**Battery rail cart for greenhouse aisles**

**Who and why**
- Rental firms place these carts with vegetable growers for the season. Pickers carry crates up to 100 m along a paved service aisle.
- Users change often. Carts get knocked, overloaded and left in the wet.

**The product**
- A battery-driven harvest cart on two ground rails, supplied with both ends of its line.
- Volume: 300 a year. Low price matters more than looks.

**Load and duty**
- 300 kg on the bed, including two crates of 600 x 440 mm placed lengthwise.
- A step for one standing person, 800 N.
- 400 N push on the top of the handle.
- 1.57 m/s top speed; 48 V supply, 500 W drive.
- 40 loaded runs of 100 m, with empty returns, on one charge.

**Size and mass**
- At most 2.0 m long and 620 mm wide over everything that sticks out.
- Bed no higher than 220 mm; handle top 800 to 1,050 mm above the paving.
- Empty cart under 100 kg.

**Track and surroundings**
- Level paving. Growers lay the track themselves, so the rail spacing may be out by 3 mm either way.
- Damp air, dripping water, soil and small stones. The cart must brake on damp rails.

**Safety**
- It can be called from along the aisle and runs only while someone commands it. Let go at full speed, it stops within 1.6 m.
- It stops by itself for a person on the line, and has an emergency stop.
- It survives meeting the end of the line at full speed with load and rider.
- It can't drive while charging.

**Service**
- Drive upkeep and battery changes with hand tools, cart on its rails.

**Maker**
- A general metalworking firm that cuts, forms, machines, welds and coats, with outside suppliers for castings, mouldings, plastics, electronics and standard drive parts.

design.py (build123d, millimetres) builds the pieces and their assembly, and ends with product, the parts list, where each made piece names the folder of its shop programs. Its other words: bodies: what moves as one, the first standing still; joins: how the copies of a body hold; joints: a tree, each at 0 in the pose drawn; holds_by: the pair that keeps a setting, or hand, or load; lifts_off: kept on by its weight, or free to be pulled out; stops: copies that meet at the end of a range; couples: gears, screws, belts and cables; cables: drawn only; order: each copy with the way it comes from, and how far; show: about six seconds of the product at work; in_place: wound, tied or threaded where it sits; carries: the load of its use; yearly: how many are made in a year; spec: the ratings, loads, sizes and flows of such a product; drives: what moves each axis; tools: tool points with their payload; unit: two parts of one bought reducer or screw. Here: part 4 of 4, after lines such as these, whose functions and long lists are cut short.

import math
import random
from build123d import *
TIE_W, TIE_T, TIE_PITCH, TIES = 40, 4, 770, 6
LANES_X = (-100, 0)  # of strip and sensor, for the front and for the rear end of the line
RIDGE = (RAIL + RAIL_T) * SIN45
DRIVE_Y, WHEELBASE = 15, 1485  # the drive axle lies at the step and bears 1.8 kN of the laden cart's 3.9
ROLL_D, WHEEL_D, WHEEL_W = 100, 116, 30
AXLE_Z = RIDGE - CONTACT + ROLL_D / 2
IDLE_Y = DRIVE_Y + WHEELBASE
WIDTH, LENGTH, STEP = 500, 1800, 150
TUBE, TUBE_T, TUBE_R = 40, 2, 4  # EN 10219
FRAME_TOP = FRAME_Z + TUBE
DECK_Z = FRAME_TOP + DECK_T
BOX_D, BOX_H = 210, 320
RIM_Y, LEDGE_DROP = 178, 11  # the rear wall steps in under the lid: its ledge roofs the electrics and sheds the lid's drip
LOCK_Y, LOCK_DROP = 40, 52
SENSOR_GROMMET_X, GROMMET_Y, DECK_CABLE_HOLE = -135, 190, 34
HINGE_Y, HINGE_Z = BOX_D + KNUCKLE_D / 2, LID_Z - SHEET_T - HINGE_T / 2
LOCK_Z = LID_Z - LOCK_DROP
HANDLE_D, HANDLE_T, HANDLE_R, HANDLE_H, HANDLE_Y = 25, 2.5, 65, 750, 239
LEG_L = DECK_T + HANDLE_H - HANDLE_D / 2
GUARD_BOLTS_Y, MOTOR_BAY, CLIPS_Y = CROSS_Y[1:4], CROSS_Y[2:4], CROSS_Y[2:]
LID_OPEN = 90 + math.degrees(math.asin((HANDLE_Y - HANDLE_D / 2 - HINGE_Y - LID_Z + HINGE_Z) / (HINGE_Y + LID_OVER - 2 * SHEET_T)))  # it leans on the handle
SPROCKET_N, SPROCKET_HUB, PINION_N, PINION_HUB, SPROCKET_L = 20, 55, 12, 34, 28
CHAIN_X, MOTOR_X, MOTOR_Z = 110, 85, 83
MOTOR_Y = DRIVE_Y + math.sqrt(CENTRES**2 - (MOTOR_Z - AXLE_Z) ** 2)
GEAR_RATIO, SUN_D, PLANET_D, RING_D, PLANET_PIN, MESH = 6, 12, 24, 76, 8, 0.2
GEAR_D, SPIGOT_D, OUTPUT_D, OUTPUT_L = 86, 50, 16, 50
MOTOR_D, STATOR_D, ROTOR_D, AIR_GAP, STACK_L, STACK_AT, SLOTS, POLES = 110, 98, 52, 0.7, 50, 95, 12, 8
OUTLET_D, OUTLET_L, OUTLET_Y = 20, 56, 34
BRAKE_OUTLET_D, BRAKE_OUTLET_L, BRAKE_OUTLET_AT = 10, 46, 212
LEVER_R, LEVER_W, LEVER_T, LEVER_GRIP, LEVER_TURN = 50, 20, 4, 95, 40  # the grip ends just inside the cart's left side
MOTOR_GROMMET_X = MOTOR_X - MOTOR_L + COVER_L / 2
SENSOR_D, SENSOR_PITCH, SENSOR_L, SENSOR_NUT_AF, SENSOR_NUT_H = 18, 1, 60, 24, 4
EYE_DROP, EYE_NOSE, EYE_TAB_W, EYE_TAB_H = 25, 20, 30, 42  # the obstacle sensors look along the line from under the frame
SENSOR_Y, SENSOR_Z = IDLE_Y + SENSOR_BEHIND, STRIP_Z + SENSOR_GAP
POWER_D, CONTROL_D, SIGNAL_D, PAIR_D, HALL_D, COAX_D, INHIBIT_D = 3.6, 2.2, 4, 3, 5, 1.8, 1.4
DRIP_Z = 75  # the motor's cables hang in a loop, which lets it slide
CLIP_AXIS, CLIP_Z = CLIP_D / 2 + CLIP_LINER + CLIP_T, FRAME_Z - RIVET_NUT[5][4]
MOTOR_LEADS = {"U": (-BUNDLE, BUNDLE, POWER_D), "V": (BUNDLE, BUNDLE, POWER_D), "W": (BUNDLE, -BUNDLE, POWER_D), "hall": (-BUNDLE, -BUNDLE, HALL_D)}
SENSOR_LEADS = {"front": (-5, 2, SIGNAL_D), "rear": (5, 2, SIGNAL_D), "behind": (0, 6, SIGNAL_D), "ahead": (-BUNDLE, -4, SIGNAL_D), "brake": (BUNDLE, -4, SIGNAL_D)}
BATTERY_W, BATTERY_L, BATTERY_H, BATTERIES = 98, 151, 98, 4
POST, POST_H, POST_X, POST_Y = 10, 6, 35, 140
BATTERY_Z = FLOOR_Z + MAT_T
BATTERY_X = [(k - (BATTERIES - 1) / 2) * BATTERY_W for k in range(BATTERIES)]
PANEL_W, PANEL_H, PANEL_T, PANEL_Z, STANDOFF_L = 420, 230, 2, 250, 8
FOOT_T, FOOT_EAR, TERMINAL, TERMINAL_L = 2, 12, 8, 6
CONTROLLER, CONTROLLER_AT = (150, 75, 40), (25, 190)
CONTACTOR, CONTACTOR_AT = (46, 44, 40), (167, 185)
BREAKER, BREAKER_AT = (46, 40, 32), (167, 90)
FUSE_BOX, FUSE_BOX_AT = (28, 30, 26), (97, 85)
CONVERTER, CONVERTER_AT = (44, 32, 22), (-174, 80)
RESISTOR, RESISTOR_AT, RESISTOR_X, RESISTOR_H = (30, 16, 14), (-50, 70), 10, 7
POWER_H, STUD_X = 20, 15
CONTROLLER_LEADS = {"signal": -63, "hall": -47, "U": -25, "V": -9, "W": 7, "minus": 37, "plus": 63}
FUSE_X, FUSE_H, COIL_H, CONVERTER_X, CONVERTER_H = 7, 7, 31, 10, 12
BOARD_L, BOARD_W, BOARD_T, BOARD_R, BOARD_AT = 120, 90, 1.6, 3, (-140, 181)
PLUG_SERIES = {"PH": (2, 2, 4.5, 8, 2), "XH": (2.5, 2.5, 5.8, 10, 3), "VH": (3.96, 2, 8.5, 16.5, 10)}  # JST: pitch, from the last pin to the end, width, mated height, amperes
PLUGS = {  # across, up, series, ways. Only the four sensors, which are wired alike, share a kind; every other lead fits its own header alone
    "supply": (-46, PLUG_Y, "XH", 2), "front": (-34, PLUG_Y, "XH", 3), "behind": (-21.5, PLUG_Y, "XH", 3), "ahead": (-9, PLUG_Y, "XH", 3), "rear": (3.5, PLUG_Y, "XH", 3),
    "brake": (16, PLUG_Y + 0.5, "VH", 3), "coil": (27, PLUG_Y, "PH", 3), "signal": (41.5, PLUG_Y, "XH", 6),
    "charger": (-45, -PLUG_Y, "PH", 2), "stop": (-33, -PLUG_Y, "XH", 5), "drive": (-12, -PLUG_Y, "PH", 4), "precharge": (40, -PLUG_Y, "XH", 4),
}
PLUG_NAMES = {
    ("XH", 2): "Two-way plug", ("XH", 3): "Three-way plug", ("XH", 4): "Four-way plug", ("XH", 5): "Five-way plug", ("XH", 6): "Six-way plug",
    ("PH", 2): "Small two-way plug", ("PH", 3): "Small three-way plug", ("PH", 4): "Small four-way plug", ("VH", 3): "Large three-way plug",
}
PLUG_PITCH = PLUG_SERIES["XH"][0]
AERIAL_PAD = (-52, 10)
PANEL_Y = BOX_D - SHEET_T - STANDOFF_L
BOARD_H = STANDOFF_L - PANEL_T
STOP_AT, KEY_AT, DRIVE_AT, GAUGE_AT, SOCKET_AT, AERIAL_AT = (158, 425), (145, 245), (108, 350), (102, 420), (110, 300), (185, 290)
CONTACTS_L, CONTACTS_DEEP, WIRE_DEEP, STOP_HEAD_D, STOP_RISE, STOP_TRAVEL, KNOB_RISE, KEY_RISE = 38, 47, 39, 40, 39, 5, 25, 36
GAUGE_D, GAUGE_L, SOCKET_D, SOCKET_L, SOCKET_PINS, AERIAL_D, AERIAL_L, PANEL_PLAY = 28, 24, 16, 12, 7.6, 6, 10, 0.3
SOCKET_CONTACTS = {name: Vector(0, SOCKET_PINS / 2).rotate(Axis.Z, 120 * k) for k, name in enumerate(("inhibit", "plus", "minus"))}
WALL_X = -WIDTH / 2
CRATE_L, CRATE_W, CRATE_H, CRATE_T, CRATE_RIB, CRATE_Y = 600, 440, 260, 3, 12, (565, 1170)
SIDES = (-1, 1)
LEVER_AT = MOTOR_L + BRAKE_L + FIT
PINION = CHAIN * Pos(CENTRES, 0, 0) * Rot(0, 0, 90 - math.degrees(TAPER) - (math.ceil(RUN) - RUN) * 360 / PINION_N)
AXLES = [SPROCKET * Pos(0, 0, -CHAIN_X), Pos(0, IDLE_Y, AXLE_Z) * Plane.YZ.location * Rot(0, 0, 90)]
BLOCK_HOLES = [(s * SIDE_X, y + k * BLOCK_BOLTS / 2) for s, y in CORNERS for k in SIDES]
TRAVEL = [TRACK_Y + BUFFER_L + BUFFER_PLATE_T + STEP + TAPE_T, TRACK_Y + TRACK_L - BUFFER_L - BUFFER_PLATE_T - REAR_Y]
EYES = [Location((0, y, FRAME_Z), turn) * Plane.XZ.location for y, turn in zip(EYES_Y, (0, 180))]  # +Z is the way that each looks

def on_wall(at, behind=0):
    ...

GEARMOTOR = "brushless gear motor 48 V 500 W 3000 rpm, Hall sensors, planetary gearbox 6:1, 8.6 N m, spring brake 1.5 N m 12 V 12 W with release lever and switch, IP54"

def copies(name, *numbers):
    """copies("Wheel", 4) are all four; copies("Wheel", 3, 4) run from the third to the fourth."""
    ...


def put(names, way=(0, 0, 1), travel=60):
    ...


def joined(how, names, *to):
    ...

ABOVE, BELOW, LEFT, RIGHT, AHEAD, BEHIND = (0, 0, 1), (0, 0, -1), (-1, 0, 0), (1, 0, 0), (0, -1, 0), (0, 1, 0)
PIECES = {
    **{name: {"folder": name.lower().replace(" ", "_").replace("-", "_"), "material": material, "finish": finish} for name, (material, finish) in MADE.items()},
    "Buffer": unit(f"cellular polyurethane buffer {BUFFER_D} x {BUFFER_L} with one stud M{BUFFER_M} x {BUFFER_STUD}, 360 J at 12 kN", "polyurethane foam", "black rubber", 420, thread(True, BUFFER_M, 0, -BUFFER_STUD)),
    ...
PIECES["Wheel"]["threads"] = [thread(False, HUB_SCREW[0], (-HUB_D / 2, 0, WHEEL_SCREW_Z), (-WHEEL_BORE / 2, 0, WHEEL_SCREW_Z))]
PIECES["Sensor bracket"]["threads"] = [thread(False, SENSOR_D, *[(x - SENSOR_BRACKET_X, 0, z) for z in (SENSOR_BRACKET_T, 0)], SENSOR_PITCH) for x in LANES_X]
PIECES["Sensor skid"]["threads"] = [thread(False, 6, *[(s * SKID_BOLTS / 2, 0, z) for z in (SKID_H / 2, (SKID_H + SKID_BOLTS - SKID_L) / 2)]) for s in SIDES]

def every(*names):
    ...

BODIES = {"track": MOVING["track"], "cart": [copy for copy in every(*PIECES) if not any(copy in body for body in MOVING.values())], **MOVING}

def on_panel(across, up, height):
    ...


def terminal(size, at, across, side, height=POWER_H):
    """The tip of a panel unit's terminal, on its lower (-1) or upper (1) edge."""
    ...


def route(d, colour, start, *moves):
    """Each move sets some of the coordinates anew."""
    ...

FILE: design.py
def harness():
    power, control, signal, pair, hall, coax = POWER_D, CONTROL_D, SIGNAL_D, PAIR_D, HALL_D, COAX_D
    controller = {name: terminal(CONTROLLER, CONTROLLER_AT, x, -1) for name, x in CONTROLLER_LEADS.items()}
    plug = {name: on_panel(BOARD_AT[0] + x, BOARD_AT[1] + y, BOARD_H + BOARD_T + PLUG_SERIES[series][3]) for name, (x, y, series, _) in PLUGS.items()}
    post_top = BATTERY_Z + BATTERY_H + POST_H
    minus, plus = (Vector(BATTERY_X[k] + s * POST_X, POST_Y, post_top - 2) for k, s in ((0, -1), (-1, 1)))
    lug, wall, beside = Vector(0, POST / 2, 0), WALL_X + WIRE_DEEP, WALL_X + CONTACTS_DEEP + 4
    breaker_in, breaker_out, breaker_tap = terminal(BREAKER, BREAKER_AT, STUD_X, -1), terminal(BREAKER, BREAKER_AT, STUD_X, 1), terminal(BREAKER, BREAKER_AT, -STUD_X, 1, FUSE_H)
    main_in, main_out, main_coil = (terminal(CONTACTOR, CONTACTOR_AT, x, -1, h) for x, h in ((STUD_X, POWER_H), (-STUD_X, POWER_H), (0, COIL_H)))
    fuse_in = terminal(FUSE_BOX, FUSE_BOX_AT, 0, 1, FUSE_H)
    control_fuse, charge_fuse = (terminal(FUSE_BOX, FUSE_BOX_AT, s * FUSE_X, -1, FUSE_H - 3) for s in SIDES)
    feed, back, twelve = (terminal(CONVERTER, CONVERTER_AT, x, s, CONVERTER_H) for x, s in ((-CONVERTER_X, -1), (CONVERTER_X, -1), (0, 1)))
    resistor_in, resistor_out = (terminal(RESISTOR, RESISTOR_AT, s * RESISTOR_X, 1, RESISTOR_H) for s in SIDES)
    pack_pin, bus_pin = (plug["precharge"] + Vector(s * 1.5 * PLUG_PITCH, 0, 0) for s in SIDES)
    key_out, key_in = (Vector(wall, KEY_AT[0], KEY_AT[1] + s * CONTACTS_L / 2) for s in SIDES)
    inhibit, socket_plus, socket_minus = ((on_wall(SOCKET_AT, SOCKET_L) * Pos(p)).position for p in SOCKET_CONTACTS.values())
    eye_ahead, eye_behind = ((place * Pos(0, -EYE_DROP, EYE_NOSE - SENSOR_L)).position for place in EYES)
    gauge_plus, gauge_minus = (Vector(WALL_X + GAUGE_L, GAUGE_AT[0] + s * 4, GAUGE_AT[1]) for s in (1, -1))
    brake = Vector(MOTOR_X - BRAKE_OUTLET_AT, MOTOR_Y - BRAKE_OUTLET_L, MOTOR_Z)
    phases = ((-1, "U", "yellow"), (0, "V", "green"), (1, "W", "blue"))
    channel, inner, outer, low = PANEL_Z + 132, PANEL_Y - 34, PANEL_Y - 40, CLIP_Z - CLIP_AXIS

    def to_motor(name):
        """Through the grommet and round the loop to the motor's outlet, in one quarter of the bundle."""
        dx, dy, _ = MOTOR_LEADS[name]
        outlet = MOTOR_Y - OUTLET_L
        return dict(x=MOTOR_GROMMET_X + dx, y=GROMMET_Y + dy), dict(z=DRIP_Z + dy), dict(y=outlet - 65), dict(y=outlet - 20, z=MOTOR_Z + OUTLET_Y + dy), dict(y=outlet)

    def to_floor(name, *bow):
        """From the board down into the other grommet. bow: the way from a tall plug back to the other leads."""
        dx, dy, _ = SENSOR_LEADS[name]
        return plug[name], *(bow or [dict(y=inner)]), dict(z=PANEL_Z + 36 + 2 * dy), dict(x=SENSOR_GROMMET_X + dx, y=GROMMET_Y + dy, z=PANEL_Z - 30 + 2 * dy)

    def to_rear(name, across, up, past):
        """Through the clips, in one corner of the bundle, and on past the last."""
        return *to_floor(name), dict(z=low + up), dict(x=SENSOR_GROMMET_X + across, y=GROMMET_Y + 25), dict(y=CLIPS_Y[-1] + past)

    def to_limit_sensor(name, x, side, past):
        """Over the idle axle and down into the sensor."""
        top = SENSOR_Z + SENSOR_L
        return route(signal, "black", *to_rear(name, side * signal / 2, -0.3 * signal, past), dict(x=x, y=SENSOR_Y - 40, z=top + 20), dict(y=SENSOR_Y), dict(z=top))

    return [
        *[route(power, "black", (a + POST_X, POST_Y, post_top), dict(z=post_top + 16), dict(x=b - POST_X), dict(z=post_top)) for a, b in zip(BATTERY_X, BATTERY_X[1:])],
        route(power, "red", plus + lug, dict(y=breaker_in.Y), breaker_in),
        route(power, "red", breaker_out, main_in),
        route(power, "red", main_out, dict(z=channel), dict(x=controller["plus"].X), controller["plus"]),
        route(power, "black", minus + lug, dict(y=outer), dict(x=controller["minus"].X), dict(y=controller["minus"].Y, z=PANEL_Z + 100), controller["minus"]),
        *[route(power, colour, controller[phase], dict(z=PANEL_Z + 5 - 10 * k), *to_motor(phase)) for k, phase, colour in phases],
        route(hall, "grey", controller["hall"], dict(z=channel - 6), dict(to_motor("hall")[0], z=PANEL_Z + 60), *to_motor("hall")[1:]),
        route(signal, "grey", plug["signal"], dict(y=PANEL_Y - 33), dict(z=channel - 20), dict(x=controller["signal"].X, y=controller["signal"].Y), controller["signal"]),
        route(pair, "black", plug["coil"], dict(y=outer), dict(x=main_coil.X, y=main_coil.Y), main_coil),
        route(signal, "black", *to_floor("brake", dict(y=outer), dict(z=channel - 15), dict(y=inner, z=channel - 45)), dict(z=DRIP_Z - 15), dict(y=brake.Y - 65), dict(x=brake.X, y=brake.Y - 20, z=brake.Z), brake),
        route(pair, "red", twelve, dict(z=twelve.Z + 8), dict(x=plug["supply"].X, y=PANEL_Y - 32, z=channel - 6), dict(z=plug["supply"].Z), plug["supply"]),
        route(signal, "black", plug["stop"], dict(y=STOP_AT[0]), dict(x=wall), dict(z=STOP_AT[1] + CONTACTS_L / 2)),
        route(signal, "grey", plug["drive"], dict(y=outer - 6), dict(z=DRIVE_AT[1] + 40), dict(x=wall, y=DRIVE_AT[0]), dict(z=DRIVE_AT[1] + CONTACTS_L / 2)),
        to_limit_sensor("front", LANES_X[0], -1, 180),
        to_limit_sensor("rear", LANES_X[1], 1, 60),
        route(signal, "black", *to_rear("behind", 0, 0.57 * signal, 100), eye_behind - Vector(0, 40, 0), eye_behind),
        route(signal, "black", *to_floor("ahead"), dict(z=eye_ahead.Z), dict(y=GROMMET_Y - 30), eye_ahead + Vector(0, 30, 0), eye_ahead),
        route(control, "red", breaker_tap, dict(z=breaker_tap.Z + 10), dict(x=fuse_in.X), fuse_in),
        route(control, "red", control_fuse, dict(z=PANEL_Z + 34), dict(x=wall), dict(y=key_in.Y), key_in),
        route(control, "orange", key_out + Vector(4, 0, 0), dict(z=key_out.Z - 10), dict(y=feed.Y), dict(x=feed.X), feed),
        route(control, "black", back, dict(z=back.Z - 9), dict(y=minus.Y, z=minus.Z), minus + Vector(POST / 2, 0, 0)),
        route(control, "orange", key_out - Vector(4, 0, 0), dict(z=key_out.Z - 10), dict(y=(KEY_AT[0] + GAUGE_AT[0]) / 2), dict(z=gauge_plus.Z), dict(y=gauge_plus.Y), gauge_plus),
        route(control, "black", minus + Vector(-2, -2, 2), dict(z=post_top + 14), dict(x=beside, y=gauge_minus.Y, z=post_top + 40), dict(z=gauge_minus.Z), gauge_minus),
        route(control, "orange", feed + Vector(0, -TERMINAL / 2, TERMINAL_L / 2), dict(y=PANEL_Y - 27), dict(x=pack_pin.X), dict(z=pack_pin.Z), pack_pin),
        route(control, "orange", bus_pin, dict(y=PANEL_Y - 27), dict(x=BOARD_AT[0] + BOARD_L / 2 + 5), dict(z=resistor_in.Z + 40), dict(x=resistor_in.X, y=resistor_in.Y, z=resistor_in.Z + 10), resistor_in),
        route(power, "red", resistor_out, dict(z=channel - 6), dict(x=controller["plus"].X - 13), dict(x=controller["plus"].X, y=PANEL_Y - POWER_H + TERMINAL / 2, z=controller["plus"].Z + TERMINAL_L / 2)),
        route(control, "red", charge_fuse, dict(z=PANEL_Z + 28), dict(x=wall - 11), dict(y=socket_plus.Y), dict(z=socket_plus.Z), socket_plus),
        route(control, "black", minus - Vector(POST / 2, 0, 0), dict(x=beside - 4), dict(y=socket_minus.Y, z=socket_minus.Z), socket_minus),
        route(INHIBIT_D, "white", plug["charger"], dict(y=outer + 8), dict(x=beside + 5, z=channel + 40), dict(z=inhibit.Z + 16), dict(y=inhibit.Y), dict(x=wall - 11, z=inhibit.Z), inhibit),
        route(coax, "black", on_panel(BOARD_AT[0] + AERIAL_PAD[0], BOARD_AT[1] + AERIAL_PAD[1], BOARD_H + BOARD_T + 1), dict(y=AERIAL_AT[0]), dict(x=wall - 15), dict(z=AERIAL_AT[1]), dict(x=WALL_X + AERIAL_L)),
    ]


def wheelset_steps(n, place):
    """Keys, wheels, spacers and bearings go onto the first or the second axle from its ends."""
    radial, ends = place.x_axis.direction, ((2 * n - 1, LEFT), (2 * n, RIGHT))
    return [
        put(copies("Wheel key", 2 * n - 1, 2 * n), radial, 20),
        *[put(f"Wheel-{k}", way, 100) for k, way in ends],
        put([f"Wheel screw-{n}", f"Grease nipple-{n}"], -radial, 20),
        put(f"Float stop-{n}", LEFT),
        put(f"Wheel spacer-{n}", RIGHT),
        *[put([f"Pillow block-{k}", f"Bearing outer ring-{k}", f"Bearing inner ring-{k}", *copies("Bearing screw", 2 * k - 1, 2 * k)], way) for k, way in ends],
    ]


ROLL = 360 / (math.pi * ROLL_D)  # degrees of an axle for each millimetre of travel
GEARMOTOR_PARTS = every(*[name for name, entry in PIECES.items() if entry.get("bought") == GEARMOTOR])
PANEL_UNITS = every("Motor controller", "Contactor", "Breaker", "Fuse box", "Converter", "Precharge resistor")
BOARD_PLUGS = every(*PLUG_NAMES.values())
DRIVE_RADIAL, PINION_RADIAL = tuple(AXLES[0].x_axis.direction), tuple(PINION.x_axis.direction)
CART_GRAMS, TRACK_GRAMS = 95000, 27700

product = {
    "name": "Greenhouse rail transport cart",
    "yearly": 300,
    "pieces": PIECES,
    "bodies": BODIES,
    "joins": [
        # MIG fillets and butts; the seams of deck, step, hood and box are stitched; the lid's studs are shot on
        *joined("weld", every("Tie"), *every("Rail")),
        *joined("weld", copies("Slow-down strip", 2), *copies("Tie", TIES - 3, TIES - 2)),
        *joined("weld", copies("Slow-down strip", 3, 4), *copies("Tie", TIES - 1, TIES)),
        *[[f"Slow-down strip-{k}", f"Slow-down strip-{k + 2}", "weld"] for k in (1, 2)],
        *[[f"End stop-{k + 1}", f"Rail-{k % 2 + 1}", "weld"] for k in range(4)],
        *[[f"Stop cheek-{k + 1}", f"End stop-{k // 2 + 1}", "weld"] for k in range(8)],
        *joined("weld", every("End member", "Cross member", "Ballast", "Deck", "Step"), *every("Side member")),
        *joined("weld", ["Deck-1"], *every("Cross member"), "End member-2"),
        *joined("weld", ["Step-1"], "End member-1", "Cross member-1"),
        *[[f"Riser-{k + 1}", f"Side member-{k % 2 + 1}", "weld"] for k in range(4)],
        *joined("weld", ["Motor plate-1"], "Cross member-3", "Cross member-4", "Weld nut-1"),
        *joined("weld", ["Chain hood-1"], *copies("Cross member", 4), "Motor plate-1", "Hood tongue-1"),
        *joined("weld", ["Sensor bracket-1", "Obstacle tab-2"], "End member-2"),
        ["Obstacle tab-1", "Cross member-1", "weld"],
        *[join for k in (1, 2) for join in joined("weld", [f"Sleeve-{k}"], f"Side member-{k}", f"Gusset-{k}", f"Weld nut-{k + 1}", f"Weld nut-{k + 3}")],
        *[[f"Gusset-{k}", f"Side member-{k}", "weld"] for k in (1, 2)],
        *joined("weld", ["Box shell-1", "Battery kerb-1"], "Box back-1"),
        *joined("weld", every("Keeper", "Lid stud"), "Lid-1"),
        *[[f"Box nut-{k + 1}", f"Side member-{k % 2 + 1}", "crimp"] for k in range(6)],
        *[[f"Guard nut-{k}", f"Cross member-{k + 1}", "crimp"] for k in (1, 2, 3)],
        *[[nut, member, "crimp"] for nut, member in zip(every("Clip nut"), copies("Cross member", 3, 6))],
        *joined("press", every("Hinge nut"), "Box back-1"),
        *joined("press", every("Cover nut"), "Chain guard-1"),
        *joined("snap", every("Motor grommet", "Sensor grommet"), "Box back-1"),
        *joined("press", every("Unit nut", "Board standoff", "Panel standoff"), "Equipment panel-1"),
        *joined("solder", BOARD_PLUGS, "Control board-1"),  # only the header is soldered; its plug pulls out
        ["Hazard tape-1", "Step-1", "glue"],
        *[[f"Buffer plate-{k}", f"Buffer-{k}", "glue"] for k in range(1, 5)],
        ["Battery mat-1", "Box back-1", "glue"],
        ["Battery pad-1", "Battery bar-1", "glue"],
        *joined("glue", ["Edge trim-1"], "Box shell-1", "Box back-1"),
        *joined("rests", every("Battery"), "Battery mat-1"),  # and the padded bar clamps them there with some 400 N
        *joined("rests", every("Crate", "Remote"), "Deck-1"),
        *[[f"Tomatoes-{k}", f"Crate-{k}", "rests"] for k in (1, 2)],
    ],
    "joints": [
        {"name": "travel", "type": "slide", "on": "track", "moves": "cart", "at": [0, DRIVE_Y, RIDGE], "axis": [0, 1, 0], "range": TRAVEL, "lifts_off": True},  # some 100 m
        {"name": "drive axle", "type": "hinge", "on": "cart", "moves": "drive axle", "at": [0, DRIVE_Y, AXLE_Z], "axis": [-1, 0, 0]},
        {"name": "idle axle", "type": "hinge", "on": "cart", "moves": "idle axle", "at": [0, IDLE_Y, AXLE_Z], "axis": [-1, 0, 0]},
        {"name": "gear output", "type": "hinge", "on": "cart", "moves": "gear output", "at": [MOTOR_X, MOTOR_Y, MOTOR_Z], "axis": [-1, 0, 0]},
        {"name": "motor rotor", "type": "hinge", "on": "cart", "moves": "rotor", "at": [MOTOR_X - STACK_AT, MOTOR_Y, MOTOR_Z], "axis": [-1, 0, 0]},
        {"name": "lid", "type": "hinge", "on": "cart", "moves": "lid", "at": [0, HINGE_Y, HINGE_Z], "axis": [-1, 0, 0], "range": [0, round(LID_OPEN, 1)], "holds_by": ["Hinge fixed leaf-1", "Hinge lid leaf-1"]},
        {"name": "lock", "type": "hinge", "on": "cart", "moves": "lock", "at": [WIDTH / 2, LOCK_Y, LOCK_Z], "axis": [-1, 0, 0], "range": [0, 90]},
        {"name": "stop button", "type": "slide", "on": "cart", "moves": "stop button", "at": [WALL_X, *STOP_AT], "axis": [1, 0, 0], "range": [0, STOP_TRAVEL]},
        {"name": "key", "type": "hinge", "on": "cart", "moves": "key", "at": [WALL_X, *KEY_AT], "axis": [1, 0, 0], "range": [-90, 0]},
        {"name": "drive switch", "type": "hinge", "on": "cart", "moves": "drive knob", "at": [WALL_X, *DRIVE_AT], "axis": [1, 0, 0], "range": [-45, 45]},
        {"name": "brake release", "type": "hinge", "on": "cart", "moves": "brake lever", "at": [MOTOR_X - LEVER_AT, MOTOR_Y, MOTOR_Z], "axis": [1, 0, 0], "range": [0, LEVER_TURN], "holds_by": ["Brake body-1", "Brake lever-1"]},
    ],
    "stops": [
        {"joint": "travel", "at": TRAVEL[0], "between": ["Step-1", "Buffer plate-1"]},
        {"joint": "travel", "at": TRAVEL[1], "between": ["End member-2", "Buffer plate-3"]},
        {"joint": "lid", "at": 0, "between": ["Lid-1", "Edge trim-1"]},
        {"joint": "lid", "at": round(LID_OPEN, 1), "between": ["Lid-1", "Handle-1"]},
    ],
    "couples": [
        {"follows": "drive axle", "drive": "travel", "ratio": ROLL, "between": ["Wheel-1", "Rail-1"], "friction": True},
        {"follows": "idle axle", "drive": "travel", "ratio": ROLL, "between": ["Wheel-3", "Rail-1"], "friction": True},
        {"follows": "gear output", "drive": "drive axle", "ratio": SPROCKET_N / PINION_N, "between": ["Motor sprocket-1", "Axle sprocket-1"], "belt": "Chain-1"},
        {"follows": "motor rotor", "drive": "gear output", "ratio": GEAR_RATIO, "between": ["Motor rotor-1", "Gearhead planet-1"], "unit": True},
    ],
    # 1.6 N m at 3000 rpm through 6:1 and 20:12, 85% efficient, on wheels of 100 mm; the controller's 20 A limit gives the peak.
    # The brake's 1.5 N m hold 300 N at the rail; with the drag of gears and wheels they stop the laden cart from 1.57 m/s in 1.3 m, with a rider in 1.5 m.
    "drives": [{"joint": "travel", "by": ["Motor stator-1", "Motor rotor-1"], "rated": 270, "peak": 430, "speed": 1570, "brake": True}],
    "tools": [{"on": "Deck-1", "at": [0, sum(CRATE_Y) / 2, DECK_Z], "payload_kg": 300}],
    "carries": [{"on": ["Deck-1"], "newtons": 2950}, {"on": ["Step-1"], "newtons": 800}],  # a person at the step's edge turns the empty cart with 130 N m, against 520 N m of its weight
    # 48 V, 20 A: four 12 V 12 Ah blocks in series, 30 A breaker, contactor, motor controller; 2.5 mm2 wire.
    # 48 V, 2 A: breaker, fuse, key switch, then converter, charge gauge and the board's precharge relay; 0.75 mm2 wire.
    # 48 V, 5 A: charging socket, fuse, breaker, battery; 0.75 mm2 wire.
    # 12 V, 3 A: converter to the control board's supply plug. 3.3 V, 50 mA: the board's regulator, for processor and radio.
    # Motor: U, V, W straight from the controller. Hall sensors: five cores to the controller, which feeds them 5 V.
    # Controller: speed, reverse and enable from the board's six-way plug; speed pulses and ready come back on it.
    # Contactor, 0.17 A, brake, 1 A, precharge relay and sounder: one transistor each on the board.
    # Stop loop: 12 V through the charge relay's break contact, the stop button's, and the switch of the brake's lever. It feeds brake, contactor
    #   and precharge relay, and holds a second transistor in the enable line, so any of the three cuts the drive twice and brakes without the processor.
    # Charging socket: the charger's plug bridges the third contact to minus, which pulls the charge relay and opens the stop loop.
    # Precharge: relay and 100 ohms fill the controller's 1000 uF at 0.5 A; the contactor closes 0.5 s after ready, on 3 V and under 30 A.
    #   With both open the board reads the controller's supply through the resistor: if that stays up the contact has welded, and it won't start.
    # Brake: three cores, for its coil and its lever's switch. It closes once the ramp has stopped the cart, whenever the 12 V fails, and,
    #   by a transistor and not the processor, whenever the controller isn't ready. If the processor hangs, its watchdog drops every output.
    # Remote and drive switch are hold-to-run: letting go, or 0.15 s without a telegram, stops the cart within 1.5 m. The sounder beeps while it moves.
    # Plugs on the board: VH for the brake, 1.2 A; XH for supply, 1.5 A, stop button, 1.2 A, precharge, controller and sensors;
    #   PH, on 0.22 mm2 wire, for contactor, 0.17 A, the socket's third contact, 0.04 A, and drive switch. Unlike leads have unlike plugs.
    # Drive switch: three cores to the board. Aerial: coaxial lead to the board's receiver.
    # Limit and obstacle sensors: 12 V and one input each, on three-way plugs; a broken lead reads as a strip or an obstacle.
    # Obstacle sensors: set to 2.3 m. One that sees something stops the cart, which then only creeps that way, on a fresh press of the key.
    # Ends of the line: over its strip a sensor allows only 0.16 m/s toward that end. The ramp takes 1.2 m of the strip's 2.3 m. If the speed
    #   pulses lag a slowing ramp for 0.15 s, contactor and brake drop, and cart, load and rider still stop within 2.25 m. Should that fail too, the buffers take all.
    "cables": harness(),
    # Each weldment is coated when its welds are done, with its threads and the holes for rivet and clinch nuts masked.
    # Screws that have no lock nut go in with medium thread locker.
    "order": [
        {"put": every("Tie")},
        put(every("Rail")),
        put(copies("Slow-down strip", 2)),
        put(copies("Slow-down strip", 3, 4)),
        put(every("End stop")),
        put(every("Stop cheek")),
        *[step for ends, inward, outward in (((1, 2), BEHIND, AHEAD), ((3, 4), AHEAD, BEHIND)) for step in (put(copies("Buffer", *ends), inward, 35), put(copies("Buffer nut", *ends), outward, 30), put(copies("Buffer plate", *ends), inward, 20))],
        {"group": "front wheelset", "steps": [
            {"put": ["Drive axle-1"]},
            put("Axle sprocket key-1", DRIVE_RADIAL, 20),
            put("Axle sprocket-1", RIGHT, 160),
            put("Axle sprocket screw-1", DRIVE_RADIAL, 20),
            *wheelset_steps(1, AXLES[0]),
        ]},
        {"group": "rear wheelset", "steps": [{"put": ["Idle axle-1"]}, *wheelset_steps(2, AXLES[1])]},
        {"group": "guard", "steps": [{"put": ["Chain guard-1"]}, put(every("Cover nut"), LEFT, 10)]},
        {"group": "box", "steps": [
            {"put": ["Box back-1"]},
            put("Battery kerb-1"),
            put("Box shell-1", AHEAD, 230),
            {"put": every("Hinge nut"), "path": [[0, RIM_Y - BOX_D - 10, 0], [0, 0, 40]]},
            put("Edge trim-1", ABOVE, 20),
        ]},
        {"group": "board", "steps": [{"put": ["Control board-1"]}, put(BOARD_PLUGS, AHEAD, 10)]},
        {"group": "panel", "steps": [
            {"put": ["Equipment panel-1"]},
            put(every("Unit nut", "Board standoff"), BEHIND, 15),
            put(every("Panel standoff"), AHEAD, 15),
            put(PANEL_UNITS, AHEAD),
            put(every("Unit screw"), AHEAD),
            put("@board", AHEAD),
            put(every("Board screw"), AHEAD, 20),
        ]},
        {"group": "bar", "steps": [{"put": ["Battery bar-1"]}, put("Battery pad-1", BELOW, 20)]},
        {"group": "lid", "steps": [
            {"put": ["Lid-1"]},
            put(every("Keeper", "Lid stud"), BELOW),
            put(every("Hinge lid leaf", "Hinge fixed leaf"), BELOW),
            put(every("Lid nut"), BELOW),
        ]},
        {"group": "cart", "steps": [
            {"put": every("Side member")},
            put("End member-1", AHEAD),
            put("End member-2", BEHIND),
            put(every("Cross member", "Ballast")),
            put(every("Riser", "Sensor bracket", "Obstacle tab", "Motor plate"), BELOW, 150),
            put("Weld nut-1", BEHIND, 20),
            put("Chain hood-1", BELOW, 150),
            put("Hood tongue-1", BELOW),
            put(every("Sleeve")),
            put(every("Gusset")),
            put("Deck-1", ABOVE, 120),
            put("Step-1"),
            put(copies("Weld nut", 2, 5), BEHIND, 20),
            put(every("Box nut"), ABOVE, 25),
            put(every("Guard nut", "Clip nut"), BELOW, 25),
            *[step for k, out in ((1, AHEAD), (2, BEHIND)) for step in (put(f"Obstacle nut-{2 * k - 1}", BELOW, 150), put(f"Obstacle sensor-{k}", out, 70), put(f"Obstacle nut-{2 * k}", out, 25))],
            put("@front wheelset", BELOW, 150),
            put("@rear wheelset", BELOW, 150),
            put(every("Block bolt"), BELOW),
            *[{"put": [nut for nut, (x, _) in zip(every("Block nut"), BLOCK_HOLES) if x * s > 0], "path": [[0, 0, 14], [s * TUBE, 0, 0]]} for s in SIDES],
            {"put": GEARMOTOR_PARTS, "path": [[-OUTPUT_L - 5, 0, 0], [0, 0, -150]]},
            put(copies("Motor bolt", 3, 4), RIGHT, 20),  # snug, so that the motor still slides
            put("Motor sprocket key-1", PINION_RADIAL, 10),
            put("Motor sprocket-1", RIGHT, 35),
            put("Motor sprocket screw-1", PINION_RADIAL, 10),
            {"put": ["Chain-1"], "in_place": "wound"},  # laid round both sprockets and closed with its joining link
            put("Jack nut-1", AHEAD, 10),
            put("Jack bolt-1", AHEAD, 55),
            put("@guard", BELOW, 150),
            put(every("Guard bolt"), BELOW, 25),
            put(copies("Motor bolt", 2), RIGHT, 170),  # through the hatch; all four are tightened once the jack bolt has set the slack
            put("Chain cover-1", RIGHT, 110),
            put(every("Cover bolt"), RIGHT, 15),
            put(every("Sensor skid"), BELOW, 40),
            put(every("Skid bolt"), ABOVE, 20),
            put(every("Limit sensor"), ABOVE, 35),
            put(every("Sensor nut"), ABOVE, 35),
            put(every("Cable clip"), BELOW, 20),
            put(every("Clip screw"), BELOW, 20),
            put("@box", ABOVE, 120),
            put(every("Box bolt"), ABOVE, 340),
            put(every("Battery stud"), ABOVE, 340),
            put(copies("Stud nut", 2), ABOVE, 130),
            {"put": ["@panel"], "path": [[0, RIM_Y - BOX_D - 5, 0], [0, 0, 280]]},  # lowered ahead of the ledge
            put(every("Panel screw"), BEHIND, 12),
            put(every("Motor grommet", "Sensor grommet"), ABOVE, 15),  # once the leads and their plugs are through the floor
            put("Battery mat-1", ABOVE, 330),
            put(every("Stop button body", "Stop button head", "Key switch body", "Key switch key", "Drive switch body", "Drive switch knob", "Charge gauge", "Charge socket", "Aerial"), LEFT, 90),
            {"put": every("Stop button nut", "Key switch nut", "Drive switch nut", "Gauge nut", "Socket nut", "Aerial nut"), "path": [[28, 0, 0], [0, -30, 0], [0, 0, 250]]},
            put(every("Stop button contacts", "Key switch contacts", "Drive switch contacts"), RIGHT, 20),
            put("Socket cap-1", LEFT, 15),
            put(every("Lock barrel", "Lock plug"), RIGHT, 25),
            put("Lock nut-1", LEFT, 20),
            put("Lock cam-1", LEFT, 10),
            *[put(battery, ABOVE, 330) for battery in every("Battery")],
            put("@bar", ABOVE, 240),
            put(copies("Stud nut", 3, 4), ABOVE, 30),
            put("@lid", ABOVE, 80),
            put(every("Hinge screw"), BEHIND, 12),
            put("Handle-1", ABOVE, 120),
            put(every("Clamp nut"), BEHIND, 10),
            put(every("Foot bolt", "Clamp bolt"), BEHIND, 45),
            put("Hazard tape-1", AHEAD, 10),
        ]},
        put("@cart", ABOVE, 150),
        put(every("Crate", "Remote")),
        put(every("Tomatoes"), ABOVE, 300),
    ],
    "show": [
        {"move": {"travel": -600}, "seconds": 1.3},
        {"move": {"travel": 600}, "seconds": 2},
        {"move": {"travel": 0}, "seconds": 1.3},
        {"move": {"lid": 92}, "seconds": 1},
        {"move": {"lid": 0}, "seconds": 1},
    ],
    "spec": {"grams": CART_GRAMS + TRACK_GRAMS, "volts": 48, "watts": 500, "loads": [{"on": "Handle-1", "newtons": 400, "way": list(BEHIND), "at": [0, HANDLE_Y, FRAME_TOP + LEG_L]}]},
}
